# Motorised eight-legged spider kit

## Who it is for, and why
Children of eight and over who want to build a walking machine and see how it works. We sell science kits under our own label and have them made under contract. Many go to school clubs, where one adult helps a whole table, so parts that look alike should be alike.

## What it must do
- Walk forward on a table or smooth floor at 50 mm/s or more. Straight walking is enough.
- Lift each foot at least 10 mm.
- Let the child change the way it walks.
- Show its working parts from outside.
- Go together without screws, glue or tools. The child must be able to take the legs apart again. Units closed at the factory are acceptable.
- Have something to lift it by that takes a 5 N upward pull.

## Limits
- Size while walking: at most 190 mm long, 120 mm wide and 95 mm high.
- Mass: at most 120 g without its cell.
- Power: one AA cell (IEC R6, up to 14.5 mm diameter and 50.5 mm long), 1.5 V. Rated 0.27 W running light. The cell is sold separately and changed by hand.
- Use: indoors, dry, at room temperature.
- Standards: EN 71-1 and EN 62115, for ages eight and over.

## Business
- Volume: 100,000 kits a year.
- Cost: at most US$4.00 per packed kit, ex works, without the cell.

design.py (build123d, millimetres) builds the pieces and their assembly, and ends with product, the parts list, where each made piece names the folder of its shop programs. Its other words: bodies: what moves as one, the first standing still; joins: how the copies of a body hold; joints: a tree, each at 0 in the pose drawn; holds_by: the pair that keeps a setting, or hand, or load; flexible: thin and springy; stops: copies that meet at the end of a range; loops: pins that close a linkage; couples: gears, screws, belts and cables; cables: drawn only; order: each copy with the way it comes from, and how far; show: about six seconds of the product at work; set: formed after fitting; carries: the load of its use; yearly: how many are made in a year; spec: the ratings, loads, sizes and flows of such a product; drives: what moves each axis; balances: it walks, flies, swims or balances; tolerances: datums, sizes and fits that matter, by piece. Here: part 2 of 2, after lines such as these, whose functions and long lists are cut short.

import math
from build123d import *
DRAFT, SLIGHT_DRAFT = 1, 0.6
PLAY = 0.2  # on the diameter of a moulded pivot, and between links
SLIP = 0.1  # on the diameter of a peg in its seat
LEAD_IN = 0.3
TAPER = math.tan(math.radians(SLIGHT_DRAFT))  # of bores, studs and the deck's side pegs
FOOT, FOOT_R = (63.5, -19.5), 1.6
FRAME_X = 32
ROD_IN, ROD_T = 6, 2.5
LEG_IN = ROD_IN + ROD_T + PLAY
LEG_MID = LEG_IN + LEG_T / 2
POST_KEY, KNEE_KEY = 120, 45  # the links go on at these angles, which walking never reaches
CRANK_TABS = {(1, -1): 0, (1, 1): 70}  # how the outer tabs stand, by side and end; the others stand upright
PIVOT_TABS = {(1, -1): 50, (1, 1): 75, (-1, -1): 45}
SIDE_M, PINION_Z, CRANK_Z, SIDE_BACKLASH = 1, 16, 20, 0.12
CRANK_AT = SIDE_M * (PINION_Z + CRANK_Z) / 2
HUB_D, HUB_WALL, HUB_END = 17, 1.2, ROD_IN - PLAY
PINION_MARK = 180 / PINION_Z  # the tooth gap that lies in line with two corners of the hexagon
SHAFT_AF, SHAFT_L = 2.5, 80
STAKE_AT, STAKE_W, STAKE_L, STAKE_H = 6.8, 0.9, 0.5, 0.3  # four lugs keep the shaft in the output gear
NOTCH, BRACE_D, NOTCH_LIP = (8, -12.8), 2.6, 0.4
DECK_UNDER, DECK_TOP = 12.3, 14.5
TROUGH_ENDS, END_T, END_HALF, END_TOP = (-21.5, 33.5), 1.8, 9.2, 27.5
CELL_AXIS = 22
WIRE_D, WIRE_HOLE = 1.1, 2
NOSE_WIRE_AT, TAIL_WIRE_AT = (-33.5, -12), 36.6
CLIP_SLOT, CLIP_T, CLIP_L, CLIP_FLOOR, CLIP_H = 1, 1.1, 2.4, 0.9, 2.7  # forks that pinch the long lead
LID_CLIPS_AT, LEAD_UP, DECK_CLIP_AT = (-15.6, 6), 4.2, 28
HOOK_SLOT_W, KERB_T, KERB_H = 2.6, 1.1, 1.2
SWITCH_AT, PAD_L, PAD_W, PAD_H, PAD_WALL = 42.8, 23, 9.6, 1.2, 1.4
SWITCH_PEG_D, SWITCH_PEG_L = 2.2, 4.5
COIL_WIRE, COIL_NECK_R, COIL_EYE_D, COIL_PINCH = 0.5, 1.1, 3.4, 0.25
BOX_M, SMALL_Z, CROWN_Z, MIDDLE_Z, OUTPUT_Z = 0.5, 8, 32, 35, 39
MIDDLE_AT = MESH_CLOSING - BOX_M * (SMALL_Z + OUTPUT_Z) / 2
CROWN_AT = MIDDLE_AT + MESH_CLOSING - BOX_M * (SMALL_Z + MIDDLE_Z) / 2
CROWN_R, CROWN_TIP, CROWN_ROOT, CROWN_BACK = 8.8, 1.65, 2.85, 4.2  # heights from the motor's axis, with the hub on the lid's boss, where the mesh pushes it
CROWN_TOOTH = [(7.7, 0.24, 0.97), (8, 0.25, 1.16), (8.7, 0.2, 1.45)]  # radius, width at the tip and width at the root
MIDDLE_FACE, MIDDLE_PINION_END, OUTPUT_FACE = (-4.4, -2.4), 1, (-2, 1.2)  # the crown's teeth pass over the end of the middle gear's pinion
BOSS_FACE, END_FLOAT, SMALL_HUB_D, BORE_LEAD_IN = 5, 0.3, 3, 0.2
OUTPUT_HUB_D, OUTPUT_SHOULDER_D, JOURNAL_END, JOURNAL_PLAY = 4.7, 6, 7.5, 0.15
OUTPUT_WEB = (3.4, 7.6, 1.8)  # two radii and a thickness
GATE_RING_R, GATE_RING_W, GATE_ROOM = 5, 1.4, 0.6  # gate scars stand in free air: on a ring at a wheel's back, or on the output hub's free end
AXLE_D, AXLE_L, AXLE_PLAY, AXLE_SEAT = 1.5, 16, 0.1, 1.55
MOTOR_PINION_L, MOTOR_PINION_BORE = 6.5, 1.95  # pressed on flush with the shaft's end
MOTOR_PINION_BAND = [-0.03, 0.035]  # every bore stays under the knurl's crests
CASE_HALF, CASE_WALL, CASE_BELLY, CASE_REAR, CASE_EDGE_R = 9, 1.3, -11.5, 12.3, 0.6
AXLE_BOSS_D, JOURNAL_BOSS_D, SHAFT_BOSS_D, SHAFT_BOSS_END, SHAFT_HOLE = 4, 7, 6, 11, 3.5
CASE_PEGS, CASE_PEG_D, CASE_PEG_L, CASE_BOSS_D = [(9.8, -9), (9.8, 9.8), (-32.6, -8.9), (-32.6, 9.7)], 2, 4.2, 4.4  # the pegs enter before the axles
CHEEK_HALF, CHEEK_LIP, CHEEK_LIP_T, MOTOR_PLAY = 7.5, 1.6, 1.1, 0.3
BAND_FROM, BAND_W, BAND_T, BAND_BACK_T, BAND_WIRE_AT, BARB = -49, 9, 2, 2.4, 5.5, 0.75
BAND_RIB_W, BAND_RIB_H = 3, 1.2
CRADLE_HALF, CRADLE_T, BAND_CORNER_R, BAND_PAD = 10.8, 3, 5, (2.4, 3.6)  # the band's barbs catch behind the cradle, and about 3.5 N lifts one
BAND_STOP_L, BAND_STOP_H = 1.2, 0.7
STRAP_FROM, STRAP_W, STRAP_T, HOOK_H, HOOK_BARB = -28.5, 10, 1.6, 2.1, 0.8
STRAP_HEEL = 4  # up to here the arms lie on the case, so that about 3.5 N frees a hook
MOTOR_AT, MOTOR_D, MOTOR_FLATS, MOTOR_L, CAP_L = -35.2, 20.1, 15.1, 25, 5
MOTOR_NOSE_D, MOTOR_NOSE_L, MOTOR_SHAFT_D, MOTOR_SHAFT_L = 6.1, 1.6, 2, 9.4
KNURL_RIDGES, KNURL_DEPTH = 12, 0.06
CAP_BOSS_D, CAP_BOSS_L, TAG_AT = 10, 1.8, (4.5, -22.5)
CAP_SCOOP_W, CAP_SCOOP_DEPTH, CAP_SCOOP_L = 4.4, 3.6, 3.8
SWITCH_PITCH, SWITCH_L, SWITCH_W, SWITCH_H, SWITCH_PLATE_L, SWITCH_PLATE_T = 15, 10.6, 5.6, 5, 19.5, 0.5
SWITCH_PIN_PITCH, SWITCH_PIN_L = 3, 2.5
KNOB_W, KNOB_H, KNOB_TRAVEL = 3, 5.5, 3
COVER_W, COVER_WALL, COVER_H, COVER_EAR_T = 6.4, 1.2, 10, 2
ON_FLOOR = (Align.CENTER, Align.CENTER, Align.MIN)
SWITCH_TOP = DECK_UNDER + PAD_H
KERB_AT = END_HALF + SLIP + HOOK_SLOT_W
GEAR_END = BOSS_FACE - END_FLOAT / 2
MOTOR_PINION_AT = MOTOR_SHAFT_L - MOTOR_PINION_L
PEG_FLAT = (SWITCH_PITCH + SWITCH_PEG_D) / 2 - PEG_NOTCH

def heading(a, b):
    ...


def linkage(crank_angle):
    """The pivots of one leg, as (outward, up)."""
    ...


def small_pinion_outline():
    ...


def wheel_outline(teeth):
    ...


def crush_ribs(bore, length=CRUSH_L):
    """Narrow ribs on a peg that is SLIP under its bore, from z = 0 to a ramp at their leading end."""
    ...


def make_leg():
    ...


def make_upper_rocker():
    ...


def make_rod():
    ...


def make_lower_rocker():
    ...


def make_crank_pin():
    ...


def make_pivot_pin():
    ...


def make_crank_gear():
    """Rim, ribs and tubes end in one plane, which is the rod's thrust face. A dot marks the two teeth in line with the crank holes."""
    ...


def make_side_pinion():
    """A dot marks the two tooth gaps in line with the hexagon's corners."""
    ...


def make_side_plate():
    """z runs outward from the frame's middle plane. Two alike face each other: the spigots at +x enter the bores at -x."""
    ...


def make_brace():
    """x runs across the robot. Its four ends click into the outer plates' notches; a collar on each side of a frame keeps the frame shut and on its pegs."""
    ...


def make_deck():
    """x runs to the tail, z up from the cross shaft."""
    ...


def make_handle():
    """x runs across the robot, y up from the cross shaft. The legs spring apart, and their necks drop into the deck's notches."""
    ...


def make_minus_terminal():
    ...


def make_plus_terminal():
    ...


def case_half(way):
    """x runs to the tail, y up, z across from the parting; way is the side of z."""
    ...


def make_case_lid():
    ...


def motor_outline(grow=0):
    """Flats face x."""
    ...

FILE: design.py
def make_case():
    """The half with the pegs; its cheek runs on beside the motor, with a cradle, two saddles that are the band's stops, and a lip behind the cap."""
    cheek_end, cheek_in = MOTOR_AT - MOTOR_L - MOTOR_PLAY - CHEEK_LIP_T, MOTOR_FLATS / 2
    stops = BAND_FROM - PLAY - BAND_STOP_L, BAND_FROM + BAND_W + PLAY
    with BuildPart() as case:
        add(case_half(-1))
        with BuildSketch(Plane.XY.offset(-CASE_HALF)):
            with Locations((cheek_end, 0)):
                Rectangle(MOTOR_AT + CASE_WALL - PLAY - cheek_end, 2 * CHEEK_HALF, align=(Align.MIN, Align.CENTER))
        extrude(amount=CASE_HALF - cheek_in)
        with Locations((cheek_end + CHEEK_LIP_T / 2, 0, -cheek_in)):
            Box(CHEEK_LIP_T, 2 * CHEEK_HALF, CHEEK_LIP, align=ON_FLOOR)
        with BuildSketch(Plane(origin=(stops[0], 0, -CASE_HALF), x_dir=(0, 0, 1), z_dir=(1, 0, 0))):
            Rectangle(CRADLE_T, 2 * CRADLE_HALF, align=(Align.MIN, Align.CENTER))
            with Locations((CASE_HALF - cheek_in, 0)):
                Rectangle(CRADLE_T, 2 * (CRADLE_HALF - CHEEK_LIP_T), align=(Align.MIN, Align.CENTER), mode=Mode.SUBTRACT)
        extrude(amount=MOTOR_AT + CASE_WALL / 2 - stops[0])
        for x in stops:
            with BuildSketch(Plane(origin=(x, 0, 0), x_dir=(0, 0, 1), z_dir=(1, 0, 0))):
                with Locations((-CASE_HALF, 0)):
                    Rectangle(CRADLE_T, 2 * (CRADLE_HALF + BAND_STOP_H), align=(Align.MIN, Align.CENTER))
                add(motor_outline(), mode=Mode.SUBTRACT)
            extrude(amount=BAND_STOP_L)
        with Locations(CASE_PEGS):
            Cone((CASE_PEG_D - SLIP) / 2, (CASE_PEG_D - SLIP) / 2 - CASE_PEG_L * TAPER, CASE_PEG_L, align=ON_FLOOR)
        chamfer(case.edges().group_by(Axis.Z)[-1], LEAD_IN)
        with Locations(CASE_PEGS):
            add(crush_ribs(CASE_PEG_D))
    return case.part


def band_section(back_t):
    flat, back = MOTOR_FLATS / 2, -CASE_HALF - SLIP
    corner, arm, seat, step = flat + WIRE_D + 0.5, MOTOR_D / 2 + SLIP, CRADLE_HALF + SLIP / 2, CRADLE_T - CASE_HALF + PLAY
    inner = [(back - 2, seat + PLAY), (back - 0.5, CRADLE_HALF - BARB), (back, CRADLE_HALF - BARB), (back, seat), (step, seat), (step + 1.5, arm), (corner, arm)]
    pad = [(corner, BAND_PAD[1] + LEAD_IN), (flat, BAND_PAD[1]), (flat, BAND_PAD[0]), (corner, BAND_PAD[0] - LEAD_IN)]
    outer = [(corner + back_t, arm + BAND_T), (back - 2, arm + BAND_T)]
    with BuildSketch() as section:
        half = outer + inner + pad
        Polygon(*half, *((x, -y) for x, y in reversed(half)), align=None)
        for x, y, radius in ((corner, arm, BAND_CORNER_R), (*outer[0], BAND_CORNER_R + BAND_T)):
            fillet(section.vertices().filter_by(lambda v: math.dist((v.X, abs(v.Y)), (x, y)) < 0.01), radius)
    return section.sketch


def make_motor_band():
    """In the motor's frame: x to the tags' side. Its two pads hold the motor against the cheek, the leads run in its corners, and a rib stiffens its back."""
    with BuildPart() as band:
        for back_t, width in ((BAND_BACK_T, BAND_W), (BAND_BACK_T + BAND_RIB_H, BAND_RIB_W)):
            layer = extrude(band_section(back_t), width / 2, dir=(0, 0, 1), mode=Mode.PRIVATE)
            add(layer.solid().draft(layer.faces().filter_by(Axis.Z, reverse=True), Plane.XY, SLIGHT_DRAFT))
        mirror(about=Plane.XY)
    return band.part


def make_strap():
    """x runs across the robot, y up from the cross shaft. It holds the gearbox shut and up against the deck; above their heels its arms splay, and spring in to pass the slots."""
    root, outer, catch = CASE_HALF, KERB_AT - SLIP, DECK_TOP + KERB_H + SLIP
    with BuildPart() as strap:
        with BuildSketch() as section:
            half = [(root + STRAP_T, CASE_BELLY - STRAP_T), (root + STRAP_T, STRAP_HEEL), (outer, catch), (outer + HOOK_BARB, catch), (outer + HOOK_BARB, catch + 0.5), (outer - 0.4, catch + HOOK_H),
                    (outer - STRAP_T, catch + HOOK_H), (outer - STRAP_T, catch), (root, STRAP_HEEL), (root, CASE_BELLY)]
            Polygon(*half, *((-x, y) for x, y in reversed(half)), align=None)
            fillet(section.vertices().group_by(Axis.Y)[0], STRAP_T + 0.4)
            fillet(section.vertices().filter_by(lambda v: abs(v.Y - CASE_BELLY) < 0.01 and abs(v.X) < root + 0.5), 0.4)
        extrude(amount=STRAP_W / 2, both=True, taper=SLIGHT_DRAFT)
    return strap.part


def axle_bore(start, end):
    """A gear's bore, with a lead-in at each end."""
    r = (AXLE_D + AXLE_PLAY) / 2
    with BuildPart() as bore:
        with BuildSketch(Plane.XZ):
            Polygon((0, start), (r + BORE_LEAD_IN, start), (r, start + BORE_LEAD_IN), (r, end - BORE_LEAD_IN), (r + BORE_LEAD_IN, end), (0, end), align=None)
        revolve(axis=Axis.Z)
    return bore.part


def gate_ring(face, end):
    with BuildPart() as ring:
        with BuildSketch(Plane.XY.offset(face)):
            Circle(GATE_RING_R + GATE_RING_W / 2)
            Circle(GATE_RING_R - GATE_RING_W / 2, mode=Mode.SUBTRACT)
        extrude(amount=end - face, taper=5 * DRAFT)
    return ring.part


def make_crown_gear():
    pinion_end = END_FLOAT - BOSS_FACE
    with BuildPart() as gear:
        with Locations((0, 0, CROWN_ROOT)):
            Cylinder(CROWN_R, CROWN_BACK - CROWN_ROOT, align=ON_FLOOR)
            Cylinder(AXLE_BOSS_D / 2, BOSS_FACE - CROWN_ROOT, align=ON_FLOOR)
        extrude(Pos(0, 0, pinion_end) * small_pinion_outline(), CROWN_ROOT - pinion_end, dir=(0, 0, 1))
        for radius, tip, root in CROWN_TOOTH:
            with BuildSketch(Plane.YZ.offset(radius)):
                Polygon((-tip / 2, CROWN_TIP), (tip / 2, CROWN_TIP), (root / 2, CROWN_ROOT), (-root / 2, CROWN_ROOT), align=None)
        tooth = loft(ruled=True, mode=Mode.PRIVATE)
        with PolarLocations(0, CROWN_Z):
            add(tooth)
        add(gate_ring(CROWN_BACK, BOSS_FACE))
        add(axle_bore(pinion_end, BOSS_FACE), mode=Mode.SUBTRACT)
    return gear.part


def make_middle_gear():
    back, front = MIDDLE_FACE
    with BuildPart() as gear:
        extrude(Pos(0, 0, back) * wheel_outline(MIDDLE_Z), front - back, dir=(0, 0, 1))
        extrude(Pos(0, 0, front) * small_pinion_outline(), MIDDLE_PINION_END - front, dir=(0, 0, 1))
        Cylinder(SMALL_HUB_D / 2, 2 * GEAR_END)
        with Locations((0, 0, -GEAR_END)):
            Cylinder(AXLE_BOSS_D / 2, GEAR_END + back, align=ON_FLOOR)
        add(gate_ring(back, -GEAR_END))
        add(axle_bore(-GEAR_END, GEAR_END), mode=Mode.SUBTRACT)
    return gear.part


def make_output_gear():
    """Its round hub runs in case and lid, and carries the hexagon shaft. Its end bears in the case, and its shoulder on the lid's boss."""
    back, front = OUTPUT_FACE
    web_from, web_to, web_t = OUTPUT_WEB
    with BuildPart() as gear:
        extrude(Pos(0, 0, back) * wheel_outline(OUTPUT_Z), front - back, dir=(0, 0, 1))
        for face, way in ((back, 1), (front, -1)):
            with BuildSketch(Plane.XY.offset(face)):
                Circle(web_to)
                Circle(web_from, mode=Mode.SUBTRACT)
            extrude(amount=way * (front - back - web_t) / 2, taper=5 * DRAFT, mode=Mode.SUBTRACT)
        with BuildSketch(Plane.XZ):
            end_r = OUTPUT_HUB_D / 2 - JOURNAL_END * TAPER
            half = [(end_r, JOURNAL_END - BORE_LEAD_IN), (end_r - BORE_LEAD_IN, JOURNAL_END), (0, JOURNAL_END)]
            Polygon((OUTPUT_HUB_D / 2, 0), *half, *((r, -z) for r, z in reversed(half)), align=None)
        revolve(axis=Axis.Z)
        with BuildSketch():
            Circle(OUTPUT_SHOULDER_D / 2)
        extrude(amount=GEAR_END, taper=SLIGHT_DRAFT)
        with BuildSketch():
            RegularPolygon(SHAFT_AF / 2, 6, major_radius=False)
        extrude(amount=JOURNAL_END, both=True, mode=Mode.SUBTRACT)
        with Locations((0, 0, -JOURNAL_END), (0, 0, JOURNAL_END)):  # slots for the staking chisels
            Box(STAKE_W + 2 * PLAY, 2 * OUTPUT_HUB_D, 2 * (JOURNAL_END - STAKE_AT), mode=Mode.SUBTRACT)
    return gear.part


def motor_pinion_bore():
    """Its lead-in is at z = 0, toward the motor."""
    r = MOTOR_PINION_BORE / 2
    with BuildPart() as bore:
        with BuildSketch(Plane.XZ):
            Polygon((0, 0), (r + SLIP, 0), (r, LEAD_IN), (r, MOTOR_PINION_L), (0, MOTOR_PINION_L), align=None)
        revolve(axis=Axis.Z)
    return bore.part


def make_motor_pinion():
    with BuildPart() as pinion:
        extrude(small_pinion_outline(), MOTOR_PINION_L, dir=(0, 0, 1))
        add(motor_pinion_bore(), mode=Mode.SUBTRACT)
    return pinion.part


def shaft_blank():
    """Both ends are chamfered, for the gears that slide on."""
    corner_r = SHAFT_AF / math.sqrt(3)
    with BuildPart() as blank:
        with BuildSketch():
            RegularPolygon(corner_r, 6)
        extrude(amount=SHAFT_L / 2, both=True)
        for end in (-SHAFT_L / 2, SHAFT_L / 2):
            with BuildSketch(Plane.XZ):
                Polygon((corner_r - LEAD_IN, end), (corner_r + LEAD_IN, end), (corner_r + LEAD_IN, end - math.copysign(2 * LEAD_IN, end)), align=None)
            revolve(axis=Axis.Z, mode=Mode.SUBTRACT)
    return blank.part


def make_cross_shaft():
    """Once the output gear is on, a chisel throws up a lug from two flats at each end of its hub."""
    with BuildPart() as shaft:
        add(shaft_blank())
        for flat, end in ((flat, end) for flat in (-1, 1) for end in (-1, 1)):
            with Locations((0, flat * (SHAFT_AF + STAKE_H) / 2, end * (STAKE_AT + STAKE_L / 2))):
                Box(STAKE_W, STAKE_H, STAKE_L)
                with Locations((0, -flat * STAKE_H, end * STAKE_L)):
                    Box(STAKE_W, STAKE_H, STAKE_L, mode=Mode.SUBTRACT)
    return shaft.part


def make_axle():
    with BuildPart() as axle:
        Cylinder(AXLE_D / 2, AXLE_L)
        chamfer(axle.edges().filter_by(GeomType.CIRCLE), LEAD_IN)
    return axle.part


def make_motor_can():
    with BuildPart() as can:
        extrude(motor_outline(), CAP_L - MOTOR_L)
        fillet(can.faces().sort_by(Axis.Z)[-1].edges(), 0.9)
        Cylinder(MOTOR_NOSE_D / 2, MOTOR_NOSE_L, align=ON_FLOOR)
        Cylinder(MOTOR_SHAFT_D / 2 + 0.02, 2 * MOTOR_L, mode=Mode.SUBTRACT)
    return can.part


def make_motor_cap():
    with BuildPart() as cap:
        extrude(Pos(0, 0, -MOTOR_L) * motor_outline(), CAP_L)
        fillet(cap.faces().sort_by(Axis.Z)[0].edges(), 0.8)
        with BuildSketch(Plane.XY.offset(-MOTOR_L - CAP_BOSS_L)):
            Circle(CAP_BOSS_D / 2)
            with Locations((CAP_BOSS_D / 2 - 0.8, 0)):
                Rectangle(2, CAP_BOSS_D, align=(Align.MIN, Align.CENTER), mode=Mode.SUBTRACT)
        extrude(amount=CAP_BOSS_L)
        fillet(cap.faces().sort_by(Axis.Z)[0].edges(), 0.5)
        with BuildSketch(Plane.XY.offset(-MOTOR_L)):  # scoops for the can's crimped tongues
            with GridLocations(0, MOTOR_D, 1, 2):
                SlotOverall(2 * CAP_SCOOP_DEPTH, CAP_SCOOP_W, rotation=90)
        extrude(amount=CAP_SCOOP_L, mode=Mode.SUBTRACT)
        Cylinder(MOTOR_SHAFT_D / 2 + 0.02, 3 * MOTOR_L, mode=Mode.SUBTRACT)
    return cap.part


def make_motor_tag():
    with BuildPart() as tag:
        Box(1.6, 2.2, 0.4, align=(Align.MIN, Align.CENTER, Align.CENTER))
        with Locations((0.9, 0)):
            Sphere(0.85)  # solder
    return tag.part


def make_motor_shaft():
    tail = MOTOR_L + CAP_BOSS_L + 1
    with BuildPart() as shaft:
        with Locations((0, 0, -tail)):
            Cylinder(MOTOR_SHAFT_D / 2, tail + MOTOR_SHAFT_L, align=ON_FLOOR)
        chamfer(shaft.edges().filter_by(GeomType.CIRCLE), 0.2)
        with BuildSketch(Plane.XY.offset(MOTOR_PINION_AT)):
            with PolarLocations(MOTOR_SHAFT_D / 2, KNURL_RIDGES, start_angle=180 / KNURL_RIDGES):
                Polygon((-KNURL_DEPTH, 0), (KNURL_DEPTH, -3 * KNURL_DEPTH), (KNURL_DEPTH, 3 * KNURL_DEPTH), align=None)
        extrude(amount=MOTOR_PINION_L, mode=Mode.SUBTRACT)
    return shaft.part


def make_switch():
    """Its plate's top face is z = 0; the knob slides along y."""
    down = (Align.CENTER, Align.CENTER, Align.MAX)
    with BuildPart() as switch:
        with BuildSketch():
            RectangleRounded(SWITCH_W, SWITCH_PLATE_L, 1.5)
            with GridLocations(0, SWITCH_PITCH, 1, 2):
                Circle(SWITCH_PEG_D / 2 + 0.05, mode=Mode.SUBTRACT)
        extrude(amount=-SWITCH_PLATE_T)
        Box(SWITCH_W, SWITCH_L, SWITCH_H, align=down)
        Box(KNOB_W + 0.1, KNOB_W + KNOB_TRAVEL, SWITCH_PLATE_T, align=down, mode=Mode.SUBTRACT)
        with Locations((0, 0, -SWITCH_PLATE_T)):
            Box(SWITCH_W - 1, SWITCH_L - 1, 2.1, align=down, mode=Mode.SUBTRACT)
        with Locations((0, 0, -SWITCH_H)):
            with GridLocations(0, SWITCH_PIN_PITCH, 1, 3):
                Box(1.6, 0.4, SWITCH_PIN_L, align=down)
    return switch.part


def make_switch_knob():
    with BuildPart() as knob:
        with Locations((0, 0, -SWITCH_PLATE_T - 2.05)):
            Box(SWITCH_W - 1.1, SWITCH_L - KNOB_TRAVEL - 1.2, 2, align=ON_FLOOR)
            Box(KNOB_W, KNOB_W, KNOB_H + SWITCH_PLATE_T + 2.05, align=ON_FLOOR)
        with Locations((0, 0, KNOB_H)):
            with GridLocations(0, 0.9, 1, 3):
                Box(KNOB_W, 0.4, 0.4, rotation=(45, 0, 0), mode=Mode.SUBTRACT)
    return knob.part


def cover_room():
    """The room for the switch, open to nose and tail, and the two windows that the deck's pegs stand in."""
    with BuildPart() as room:
        with BuildSketch():
            Rectangle(2 * COVER_W, SWITCH_L + 3 * PLAY)
        extrude(amount=COVER_WALL - COVER_H, taper=SLIGHT_DRAFT)
        with BuildSketch():
            Rectangle(SWITCH_PEG_D + PLAY + SLIP, 2 * PEG_FLAT + SLIP)
        extrude(amount=-SWITCH_PEG_L, taper=SLIGHT_DRAFT)
    return room.part


def make_switch_cover():
    """A stirrup whose ears hold the switch's ears up; its walls spring apart, and the ears catch on the ledges of the deck's pegs."""
    with BuildPart() as cover:
        with BuildSketch():
            RectangleRounded(COVER_W, SWITCH_PLATE_L + 0.5, COVER_W / 3)
        extrude(amount=-COVER_EAR_T, taper=SLIGHT_DRAFT)
        with BuildSketch():
            Rectangle(COVER_W, SWITCH_L + 3 * PLAY + 2 * COVER_WALL)
        extrude(amount=-COVER_H, taper=SLIGHT_DRAFT)
        fillet(cover.edges().filter_by(Axis.X).group_by(Axis.Z)[0], COVER_WALL)
        add(cover_room(), mode=Mode.SUBTRACT)
    return cover.part


# Sides: +1 is the side at +x. Ends: -1 is the nose. Faces of a side frame: +1 is the outer one.
SIDES = {1: "left", -1: "right"}
ENDS = {-1: "front", 1: "rear"}
FACES = {1: "outer", -1: "inner"}
CRANKS = [(side, end) for side in SIDES for end in ENDS]
LEGS = [(side, end, face) for side, end in CRANKS for face in FACES]
PLATES = [(side, face) for side in SIDES for face in FACES]


def crank_angle(face):
    """From outward, toward up: the pins on the two faces of a gear are half a turn apart. Both sides are timed in step, with their cranks level."""
    return 90 + 90 * face


POSES = {leg: linkage(crank_angle(leg[2])) for leg in LEGS}
SHAFT_Z = FOOT_R - min(pose["foot"].Y for pose in POSES.values())
BODY = Location(Plane(origin=(0, 0, SHAFT_Z), x_dir=(0, 1, 0), z_dir=(0, 0, 1)))
GEARS = Location(Plane(origin=(0, 0, SHAFT_Z), x_dir=(0, 1, 0), z_dir=(1, 0, 0)))
SECTION = Location(Plane(origin=(0, 0, SHAFT_Z), x_dir=(1, 0, 0), z_dir=(0, -1, 0)))
MOTOR = Location(Plane(origin=(0, MOTOR_AT, SHAFT_Z), x_dir=(1, 0, 0), z_dir=(0, 1, 0)))
SWITCH = BODY * Pos(SWITCH_AT, 0, SWITCH_TOP)


def face_place(side, face):
    """z runs out of this face of the side frame, y up."""
    return Location(Plane(origin=(side * FRAME_X, 0, SHAFT_Z), x_dir=(0, side * face, 0), z_dir=(side * face, 0, 0)))


def link_place(leg, start, toward, layer, flip=False):
    """A link that runs from one pivot of this leg toward another; flip turns it over on the legs of the other hand."""
    side, end, face = leg
    hand = side * end * face
    a, b = (Vector(hand * POSES[leg][name].X, POSES[leg][name].Y) for name in (start, toward))
    return face_place(side, face) * Pos(a.X, a.Y, layer) * Rot(0, 0, heading(a, b)) * Rot(180 * (flip and hand < 0), 0, 0)


def pin_place(leg, pivot, layer, tabs):
    side, end, face = leg
    at = POSES[leg][pivot]
    return face_place(side, face) * Pos(side * end * face * at.X, at.Y, layer) * Rot(0, 0, tabs.get((side, end), 90) if face > 0 else 90)

if __name__ == "__main__":
    plate, side_pinion, crank_gear, crank_pin, pivot_pin = make_side_plate(), make_side_pinion(), make_crank_gear(), make_crank_pin(), make_pivot_pin()
    leg_piece, upper_rocker, rod, lower_rocker = make_leg(), make_upper_rocker(), make_rod(), make_lower_rocker()
    axle, tag = make_axle(), make_motor_tag()
    assembly = Compound(children=[
        BODY * make_deck(),  # Deck-1
        SECTION * make_handle(),  # Handle-1
        SECTION * Pos(0, 0, -STRAP_FROM - STRAP_W / 2) * make_strap(),  # Strap-1
        BODY * Pos(TROUGH_ENDS[0], 0, CELL_AXIS) * make_minus_terminal(),  # Minus terminal-1
        BODY * Pos(TROUGH_ENDS[1], 0, CELL_AXIS) * Rot(0, 0, 180) * make_plus_terminal(),  # Plus terminal-1
        SWITCH * make_switch(),  # Switch-1
        SWITCH * Pos(0, KNOB_TRAVEL / 2, 0) * make_switch_knob(),  # Switch knob-1
        SWITCH * Pos(0, 0, -SWITCH_PLATE_T) * make_switch_cover(),  # Switch cover-1
        GEARS * make_case(),  # Gearbox case-1
        GEARS * make_case_lid(),  # Gearbox lid-1
        MOTOR * make_motor_can(),  # Motor can-1
        MOTOR * make_motor_cap(),  # Motor cap-1
        *[MOTOR * Pos(MOTOR_FLATS / 2, way * TAG_AT[0], TAG_AT[1]) * tag for way in (-1, 1)],  # Motor tag
        MOTOR * make_motor_shaft(),  # Motor shaft-1
        MOTOR * Pos(0, 0, BAND_FROM + BAND_W / 2 - MOTOR_AT) * make_motor_band(),  # Motor band-1
        MOTOR * Pos(0, 0, MOTOR_PINION_AT) * Rot(0, 0, 180 / SMALL_Z) * make_motor_pinion(),  # Motor pinion-1
        GEARS * Pos(CROWN_AT, 0) * make_crown_gear(),  # Crown gear-1
        GEARS * Pos(MIDDLE_AT, 0) * make_middle_gear(),  # Middle gear-1
        GEARS * make_output_gear(),  # Output gear-1
        *[GEARS * Pos(x, 0) * axle for x in (MIDDLE_AT, CROWN_AT)],  # Axle
        GEARS * make_cross_shaft(),  # Cross shaft-1
        *[face_place(side, face) * plate for side, face in PLATES],  # Side plate
        *[GEARS * Pos(0, 0, side * FRAME_X) * Rot(0, 0, -PINION_MARK) * side_pinion for side in SIDES],  # Side pinion
        *[GEARS * Pos(end * CRANK_AT, 0, side * FRAME_X) * crank_gear for side, end in CRANKS],  # Crank gear
        *[link_place(leg, "upper", "hip", ROD_IN) * upper_rocker for leg in LEGS],  # Upper rocker
        *[link_place(leg, "pin", "knee", ROD_IN) * rod for leg in LEGS],  # Connecting rod
        *[link_place(leg, "lower", "elbow", LEG_MID) * lower_rocker for leg in LEGS],  # Lower rocker
        *[link_place(leg, "hip", "knee", LEG_MID, flip=True) * leg_piece for leg in LEGS],  # Leg
        *[pin_place(leg, "pin", HUB_END, CRANK_TABS) * crank_pin for leg in LEGS],  # Crank pin
        *[pin_place(leg, "lower", LEG_IN - PLAY, PIVOT_TABS) * pivot_pin for leg in LEGS],  # Pivot pin
        Pos(0, 0, SHAFT_Z + NOTCH[1]) * make_brace(),  # Brace-1
    ])


def spot(along, across, up):
    """A place on the robot, in the product's frame; across is toward the left side."""
    return [across, along, SHAFT_Z + up]


def swing(leg, start, toward, carrier=None):
    """How far a link swings each way from where it stands, over one turn of its crank; carrier is the link that it rides on."""
    def angle(pose):
        return heading(pose[start], pose[toward]) - (heading(*(pose[name] for name in carrier)) if carrier else 0)

    turns = [leg[1] * (angle(linkage(crank)) - angle(POSES[leg])) for crank in range(0, 360, 2)]
    return [math.floor(min(turns)), math.ceil(max(turns))]


def pivot(leg, name):
    side, end, face = leg
    at = POSES[leg][name]
    return spot(end * at.X, side * (FRAME_X + face * LEG_IN), at.Y)


def title(leg):
    side, end, face = leg
    return f"{SIDES[side]} {ENDS[end]} {FACES[face]}"


def crank_title(side, end):
    return f"{SIDES[side]} {ENDS[end]} crank"


def copy(piece, leg):
    return f"{piece}-{LEGS.index(leg) + 1}"


def gear_copy(side, end):
    return f"Crank gear-{CRANKS.index((side, end)) + 1}"


def plate_copy(side, face):
    return f"Side plate-{PLATES.index((side, face)) + 1}"


def pinion_copy(side):
    return f"Side pinion-{list(SIDES).index(side) + 1}"


def hinge(name, on, moves, at, axis=(1, 0, 0), **more):
    return {"name": name, "type": "hinge", "on": on, "moves": moves, "at": at, "axis": list(axis), **more}


def leg_joints(leg):
    name = title(leg)
    return [hinge(f"{name} crank pin", crank_title(*leg[:2]), f"{name} rod", pivot(leg, "pin")),
            hinge(f"{name} lower pivot", "frame", f"{name} lower rocker", pivot(leg, "lower"), range=swing(leg, "lower", "elbow")),
            hinge(f"{name} upper pivot", "frame", f"{name} upper rocker", pivot(leg, "upper"), range=swing(leg, "upper", "hip")),
            hinge(f"{name} hip", f"{name} upper rocker", f"{name} leg", pivot(leg, "hip"), range=swing(leg, "hip", "knee", ("upper", "hip")))]


def leg_steps(leg):
    """Each link goes on with its key in line, and is turned to its working angle; the pins go in last."""
    side, end, face = leg
    at, out, back = POSES[leg], [side * face, 0, 0], [-side * face, 0, 0]
    thigh, rod = heading(at["hip"], at["knee"]), heading(at["knee"], at["pin"])

    def twist(name, angle):
        return {"at": pivot(leg, name), "axis": [end, 0, 0], "angle": round((angle + 180) % 360 - 180, 1)}

    links = [{"put": [copy("Leg", leg)]},
             {"put": [copy("Upper rocker", leg)], "turn": twist("hip", thigh + 180 - heading(at["hip"], at["upper"])), "from": back, "travel": 8},
             {"put": [copy("Connecting rod", leg)], "turn": twist("knee", thigh - KNEE_KEY - rod), "from": back, "travel": 8},
             {"put": [copy("Lower rocker", leg)], "turn": twist("elbow", rod - heading(at["elbow"], at["lower"])), "from": out, "travel": 8}]
    return [{"group": f"{title(leg)} links", "steps": links},
            {"put": [f"@{title(leg)} links"], "turn": twist("upper", POST_KEY - heading(at["upper"], at["hip"])), "from": out, "travel": 12},
            {"put": [copy("Pivot pin", leg), copy("Crank pin", leg)], "from": out, "travel": 20}]


def frame_steps(side):
    out = [side, 0, 0]
    steps = [{"put": [plate_copy(side, -1)]},
             {"put": [gear_copy(side, end) for end in ENDS], "from": out, "travel": 20},
             {"put": [pinion_copy(side)], "from": out, "travel": 20},
             {"put": [plate_copy(side, 1)], "from": out, "travel": 20},
             *(step for leg in LEGS if leg[0] == side for step in leg_steps(leg))]
    return [{"group": f"{SIDES[side]} frame", "steps": steps}, {"put": [f"@{SIDES[side]} frame"], "from": out, "travel": 45}]


def wire(finish, *points):
    """Points are (along, across, up) and the way that the wire runs there."""
    return {"d": WIRE_D, "finish": finish, "through": [["frame", spot(*at), [way[1], way[0], way[2]]] for at, way in points]}


BLUE, SMOKE, GREEN = "translucent #3558f5 plastic", "translucent #b5a79e plastic", "#58d428 plastic"
MOTOR_NAME = "small brushed DC motor 130, 1.5 V, 0.18 A, 11000 rpm, knurled shaft 2 x 9.4"
SWITCH_NAME = "slide switch SPDT with ears, 3 A, 3 mm travel"
LEFT, UP, DOWN = [1, 0, 0], [0, 0, 1], [0, 0, -1]
TAG_X, TAG_OUT = MOTOR_AT + TAG_AT[1], MOTOR_FLATS / 2 + 0.9
GROOVE_OUT, PIN_END = MOTOR_FLATS / 2 + WIRE_D / 2 + 0.1, SWITCH_TOP - SWITCH_H - SWITCH_PIN_L + 0.8
EYE_OUT = END_T + COIL_EYE_D + 1
STRAP_OUT, CLIP_OUT = CASE_HALF + STRAP_T + WIRE_D / 2 + 0.1, CLIP_FLOOR + WIRE_D / 2 + 0.1

product = {
    "name": "Eight-legged walking spider kit",
    "yearly": 100000,
    "pieces": {
        **{name: {"folder": name.lower().replace(" ", "_"), "material": material, "finish": finish} for names, material, finish in (
            (["Deck", "Handle", "Strap", "Switch cover", "Side plate", "Side pinion", "Crank gear", "Pivot pin", "Brace"], "ABS", BLUE),
            (["Crank pin"], "ABS", "translucent #ff8c1a plastic"),  # told from the pivot pins by colour
            (["Leg", "Upper rocker", "Connecting rod", "Lower rocker"], "ABS", SMOKE),
            (["Gearbox case", "Gearbox lid", "Motor band"], "ABS", "clear"),
            (["Crown gear", "Middle gear", "Output gear"], "acetal (POM)", GREEN),
            (["Motor pinion"], "acetal (POM)", "white plastic"),
            (["Axle"], "stainless steel 304", "steel"),
        ) for name in names},
        "Cross shaft": {"folder": "cross_shaft", "material": "steel C45", "finish": "nickel", "set": True},
        "Minus terminal": {"folder": "minus_terminal", "material": "spring steel", "finish": "nickel", "flexible": True},
        "Plus terminal": {"folder": "plus_terminal", "material": "spring steel", "finish": "nickel", "flexible": True},
        "Motor can": {"bought": MOTOR_NAME, "material": "steel", "finish": "zinc steel", "grams": 14.5},
        "Motor cap": {"bought": MOTOR_NAME, "material": "PA6", "finish": "#f4efdf plastic", "grams": 1.6},
        "Motor tag": {"bought": MOTOR_NAME, "material": "brass", "finish": "tin", "grams": 0.025},
        "Motor shaft": {"bought": MOTOR_NAME, "material": "steel", "finish": "steel", "grams": 0.9},
        "Switch": {"bought": SWITCH_NAME, "material": "steel", "finish": "nickel", "grams": 0.9},
        "Switch knob": {"bought": SWITCH_NAME, "material": "acetal (POM)", "finish": "black plastic", "grams": 0.15},
    },
    "bodies": {
        "frame": ["Deck-1"],
        "knob": ["Switch knob-1"],
        "rotor": ["Motor shaft-1", "Motor pinion-1"],
        "crown gear": ["Crown gear-1"],
        "middle gear": ["Middle gear-1"],
        "cross shaft": ["Cross shaft-1", "Output gear-1", *map(pinion_copy, SIDES)],
        **{crank_title(*crank): [gear_copy(*crank), *(copy("Crank pin", (*crank, face)) for face in FACES)] for crank in CRANKS},
        **{f"{title(leg)} {body}": [copy(piece, leg)] for leg in LEGS for body, piece in (("rod", "Connecting rod"), ("lower rocker", "Lower rocker"), ("upper rocker", "Upper rocker"), ("leg", "Leg"))},
    },
    # Every pressed peg holds by its crush ribs. Strap and deck ribs also keep the gearbox shut, and the brace the foot of each frame.
    "joins": [
        ["Motor pinion-1", "Motor shaft-1", "press"], ["Cross shaft-1", "Output gear-1", "stake"], ["Gearbox lid-1", "Gearbox case-1", "press"],
        ["Motor band-1", "Gearbox case-1", "snap"], ["Strap-1", "Deck-1", "snap"], ["Handle-1", "Deck-1", "snap"], ["Switch cover-1", "Deck-1", "snap"],
        ["Minus terminal-1", "Deck-1", "clamp"], ["Plus terminal-1", "Deck-1", "clamp"],
        *([plate_copy(side, 1), plate_copy(side, -1), "press"] for side in SIDES),
        *([plate_copy(side, -1), "Deck-1", "press"] for side in SIDES),
        *(["Brace-1", plate_copy(side, 1), "snap"] for side in SIDES),
        *([copy("Crank pin", leg), gear_copy(*leg[:2]), "snap"] for leg in LEGS),
        *([copy("Pivot pin", leg), plate_copy(leg[0], leg[2]), "snap"] for leg in LEGS),
    ],
    # A leg's ranges are what one turn of its crank gives at the short stride; the long stride, in the other knee eye, is left out
    "joints": [
        hinge("cross shaft", "frame", "cross shaft", spot(0, 0, 0)),
        hinge("middle gear", "frame", "middle gear", spot(MIDDLE_AT, 0, 0)),
        hinge("crown gear", "frame", "crown gear", spot(CROWN_AT, 0, 0)),
        hinge("rotor", "frame", "rotor", spot(MOTOR_AT, 0, 0), axis=(0, 1, 0)),
        *(hinge(crank_title(side, end), "frame", crank_title(side, end), spot(end * CRANK_AT, side * FRAME_X, 0)) for side, end in CRANKS),
        *(joint for leg in LEGS for joint in leg_joints(leg)),
        {"name": "switch", "type": "slide", "on": "frame", "moves": "knob", "at": spot(SWITCH_AT, 0, SWITCH_TOP), "axis": LEFT, "range": [0, KNOB_TRAVEL], "holds_by": ["Switch knob-1", "Switch-1"]},
    ],
    "stops": [{"joint": "switch", "at": at, "between": ["Switch knob-1", "Switch-1"]} for at in (0, KNOB_TRAVEL)],
    "loops": [{"between": [f"{title(leg)} rod", f"{title(leg)} {body}"], "at": pivot(leg, name), "axis": LEFT} for leg in LEGS for body, name in (("lower rocker", "elbow"), ("leg", "knee"))],
    "couples": [
        {"follows": "middle gear", "drive": "cross shaft", "ratio": -OUTPUT_Z / SMALL_Z, "between": ["Middle gear-1", "Output gear-1"]},
        {"follows": "crown gear", "drive": "middle gear", "ratio": -MIDDLE_Z / SMALL_Z, "between": ["Crown gear-1", "Middle gear-1"]},
        {"follows": "rotor", "drive": "crown gear", "ratio": CROWN_Z / SMALL_Z, "between": ["Motor pinion-1", "Crown gear-1"]},
        *({"follows": crank_title(side, end), "drive": "cross shaft", "ratio": -PINION_Z / CRANK_Z, "between": [gear_copy(side, end), pinion_copy(side)]} for side, end in CRANKS),
    ],
    # The motor's torques are estimates: 0.3 mN m at 0.37 A, its best efficiency, and 1.45 at stall. 85.3 to 1 at 70% makes that 18 and 85 mN m.
    # With its cell the robot asks 8 mN m on average and 16 at most; the speed, 129 rpm, is that of light running.
    "drives": [{"joint": "cross shaft", "by": ["Motor can-1", "Motor shaft-1"], "rated": 0.018, "peak": 0.085, "speed": 770}],
    "balances": True,  # it walks, but also stands without power
    "carries": [{"on": ["Deck-1"], "newtons": 0.25}],  # its cell
    # One rail: an AA cell between the terminals, 1.5 V, 0.18 A in light running and 1.4 A at stall; the kit comes without the cell.
    # Plus terminal, short red lead, switch (the only stop), long red lead, motor, black lead, minus terminal. No driver, brake or sensor.
    # The kit has no fuse: it takes one alkaline cell, and switch and leads bear the stall current.
    "cables": [
        wire("#ff4010 plastic", ((TROUGH_ENDS[1] + EYE_OUT, 0, CELL_AXIS - 0.4), (0, -1, -0.1)), ((37.6, -9.5, 22.5), (-0.2, -1, 0.7)), ((37, -12.6, 29), (0, 0.1, 1)), ((37, -4.3, 37.7), (0, 1, 0)), ((37, 5.6, 27), (0, 0.1, -1)),
             ((TAIL_WIRE_AT, 3, 19.3), (0, -0.8, -1)), ((TAIL_WIRE_AT, 0, DECK_UNDER + 1), (0, 0, -1)), ((TAIL_WIRE_AT, 0, PIN_END + 3.8), (0, 0, -1)), ((SWITCH_AT - 0.8, 0, PIN_END), (1, 0, 0))),
        wire("#e01820 plastic", ((TAG_X, TAG_OUT, TAG_AT[0]), (1, 0, 0)), ((BAND_FROM, GROOVE_OUT, BAND_WIRE_AT), (1, 0, 0)), ((BAND_FROM + BAND_W, GROOVE_OUT, BAND_WIRE_AT), (1, 0, 0)),
             *(((x, STRAP_OUT, LEAD_UP), (1, 0, 0)) for x in (STRAP_FROM, STRAP_FROM + STRAP_W - 1)), *(((x, CASE_HALF + CLIP_OUT, LEAD_UP), (1, 0, 0)) for x in (*LID_CLIPS_AT, CASE_REAR - 2)),
             ((DECK_CLIP_AT, SWITCH_PIN_PITCH, DECK_UNDER - CLIP_OUT), (1, 0, 0)), ((SWITCH_AT - 0.8, SWITCH_PIN_PITCH, PIN_END), (1, 0, 0))),
        wire("black plastic", ((TAG_X, TAG_OUT, -TAG_AT[0]), (1, 0, 0)), ((BAND_FROM, GROOVE_OUT, -BAND_WIRE_AT), (1, 0, 0)), ((BAND_FROM + BAND_W, GROOVE_OUT, -BAND_WIRE_AT), (1, 0, 0)),
             ((-33, 11.2, -3.6), (1, 0.3, 0.4)), ((-29.5, 12.8, 2.6), (0, 0, 1)), ((-32, 12.4, 8), (-0.6, 0, 1)), ((NOSE_WIRE_AT[0], -NOSE_WIRE_AT[1], DECK_UNDER + 1), (0, 0, 1)), ((-32.5, 7, 19.3), (0.2, -1, 0.3)),
             ((TROUGH_ENDS[0] - EYE_OUT, 0, CELL_AXIS - 0.4), (0.7, -0.6, 0.4))),
    ],
    "order": [
        {"put": ["Gearbox case-1"]},
        {"put": ["Axle-1", "Axle-2"], "from": LEFT, "travel": 25},
        {"put": ["Middle gear-1"], "from": LEFT, "travel": 20},
        {"group": "output", "steps": [{"put": ["Cross shaft-1"]}, {"put": ["Output gear-1"], "from": LEFT, "travel": 50}]},
        {"put": ["@output"], "from": LEFT, "travel": 55},
        {"group": "motor", "steps": [{"put": ["Motor can-1", "Motor cap-1", "Motor tag-1", "Motor tag-2", "Motor shaft-1"]}, {"put": ["Motor pinion-1"], "from": [0, 1, 0], "travel": 10}]},
        {"put": ["@motor"], "from": LEFT, "travel": 25},
        {"put": ["Crown gear-1"], "from": LEFT, "travel": 20},
        {"put": ["Gearbox lid-1"], "from": LEFT, "travel": 45},
        {"put": ["Motor band-1"], "from": LEFT, "travel": 25},
        {"put": ["Deck-1"], "from": UP, "travel": 15},
        {"put": ["Strap-1"], "from": DOWN, "travel": 35},
        {"put": ["Switch-1", "Switch knob-1"], "from": DOWN, "travel": 15},
        {"put": ["Switch cover-1"], "from": DOWN, "travel": 15},
        {"put": ["Minus terminal-1", "Plus terminal-1"], "from": UP, "travel": 15},
        {"put": ["Handle-1"], "from": UP, "travel": 20},  # its legs are spread, and enter the notches from the sides
        *(step for side in SIDES for step in frame_steps(side)),
        {"put": ["Brace-1"], "from": DOWN, "travel": 10},
    ],
    "show": [{"move": {"switch": KNOB_TRAVEL}, "seconds": 0.5}, {"move": {"cross shaft": 1800}, "seconds": 5, "steady": True}, {"move": {"switch": 0}, "seconds": 0.5}],
    "tolerances": {"Motor pinion": {"features": [{"at": [0, 0, MOTOR_PINION_L / 2], "size": MOTOR_PINION_BAND}]}},
    "spec": {"size": [110, 155, 75], "grams": 95, "volts": 1.5, "watts": 0.27,
             "loads": [{"on": "Handle-1", "newtons": 5, "way": UP}]},
}
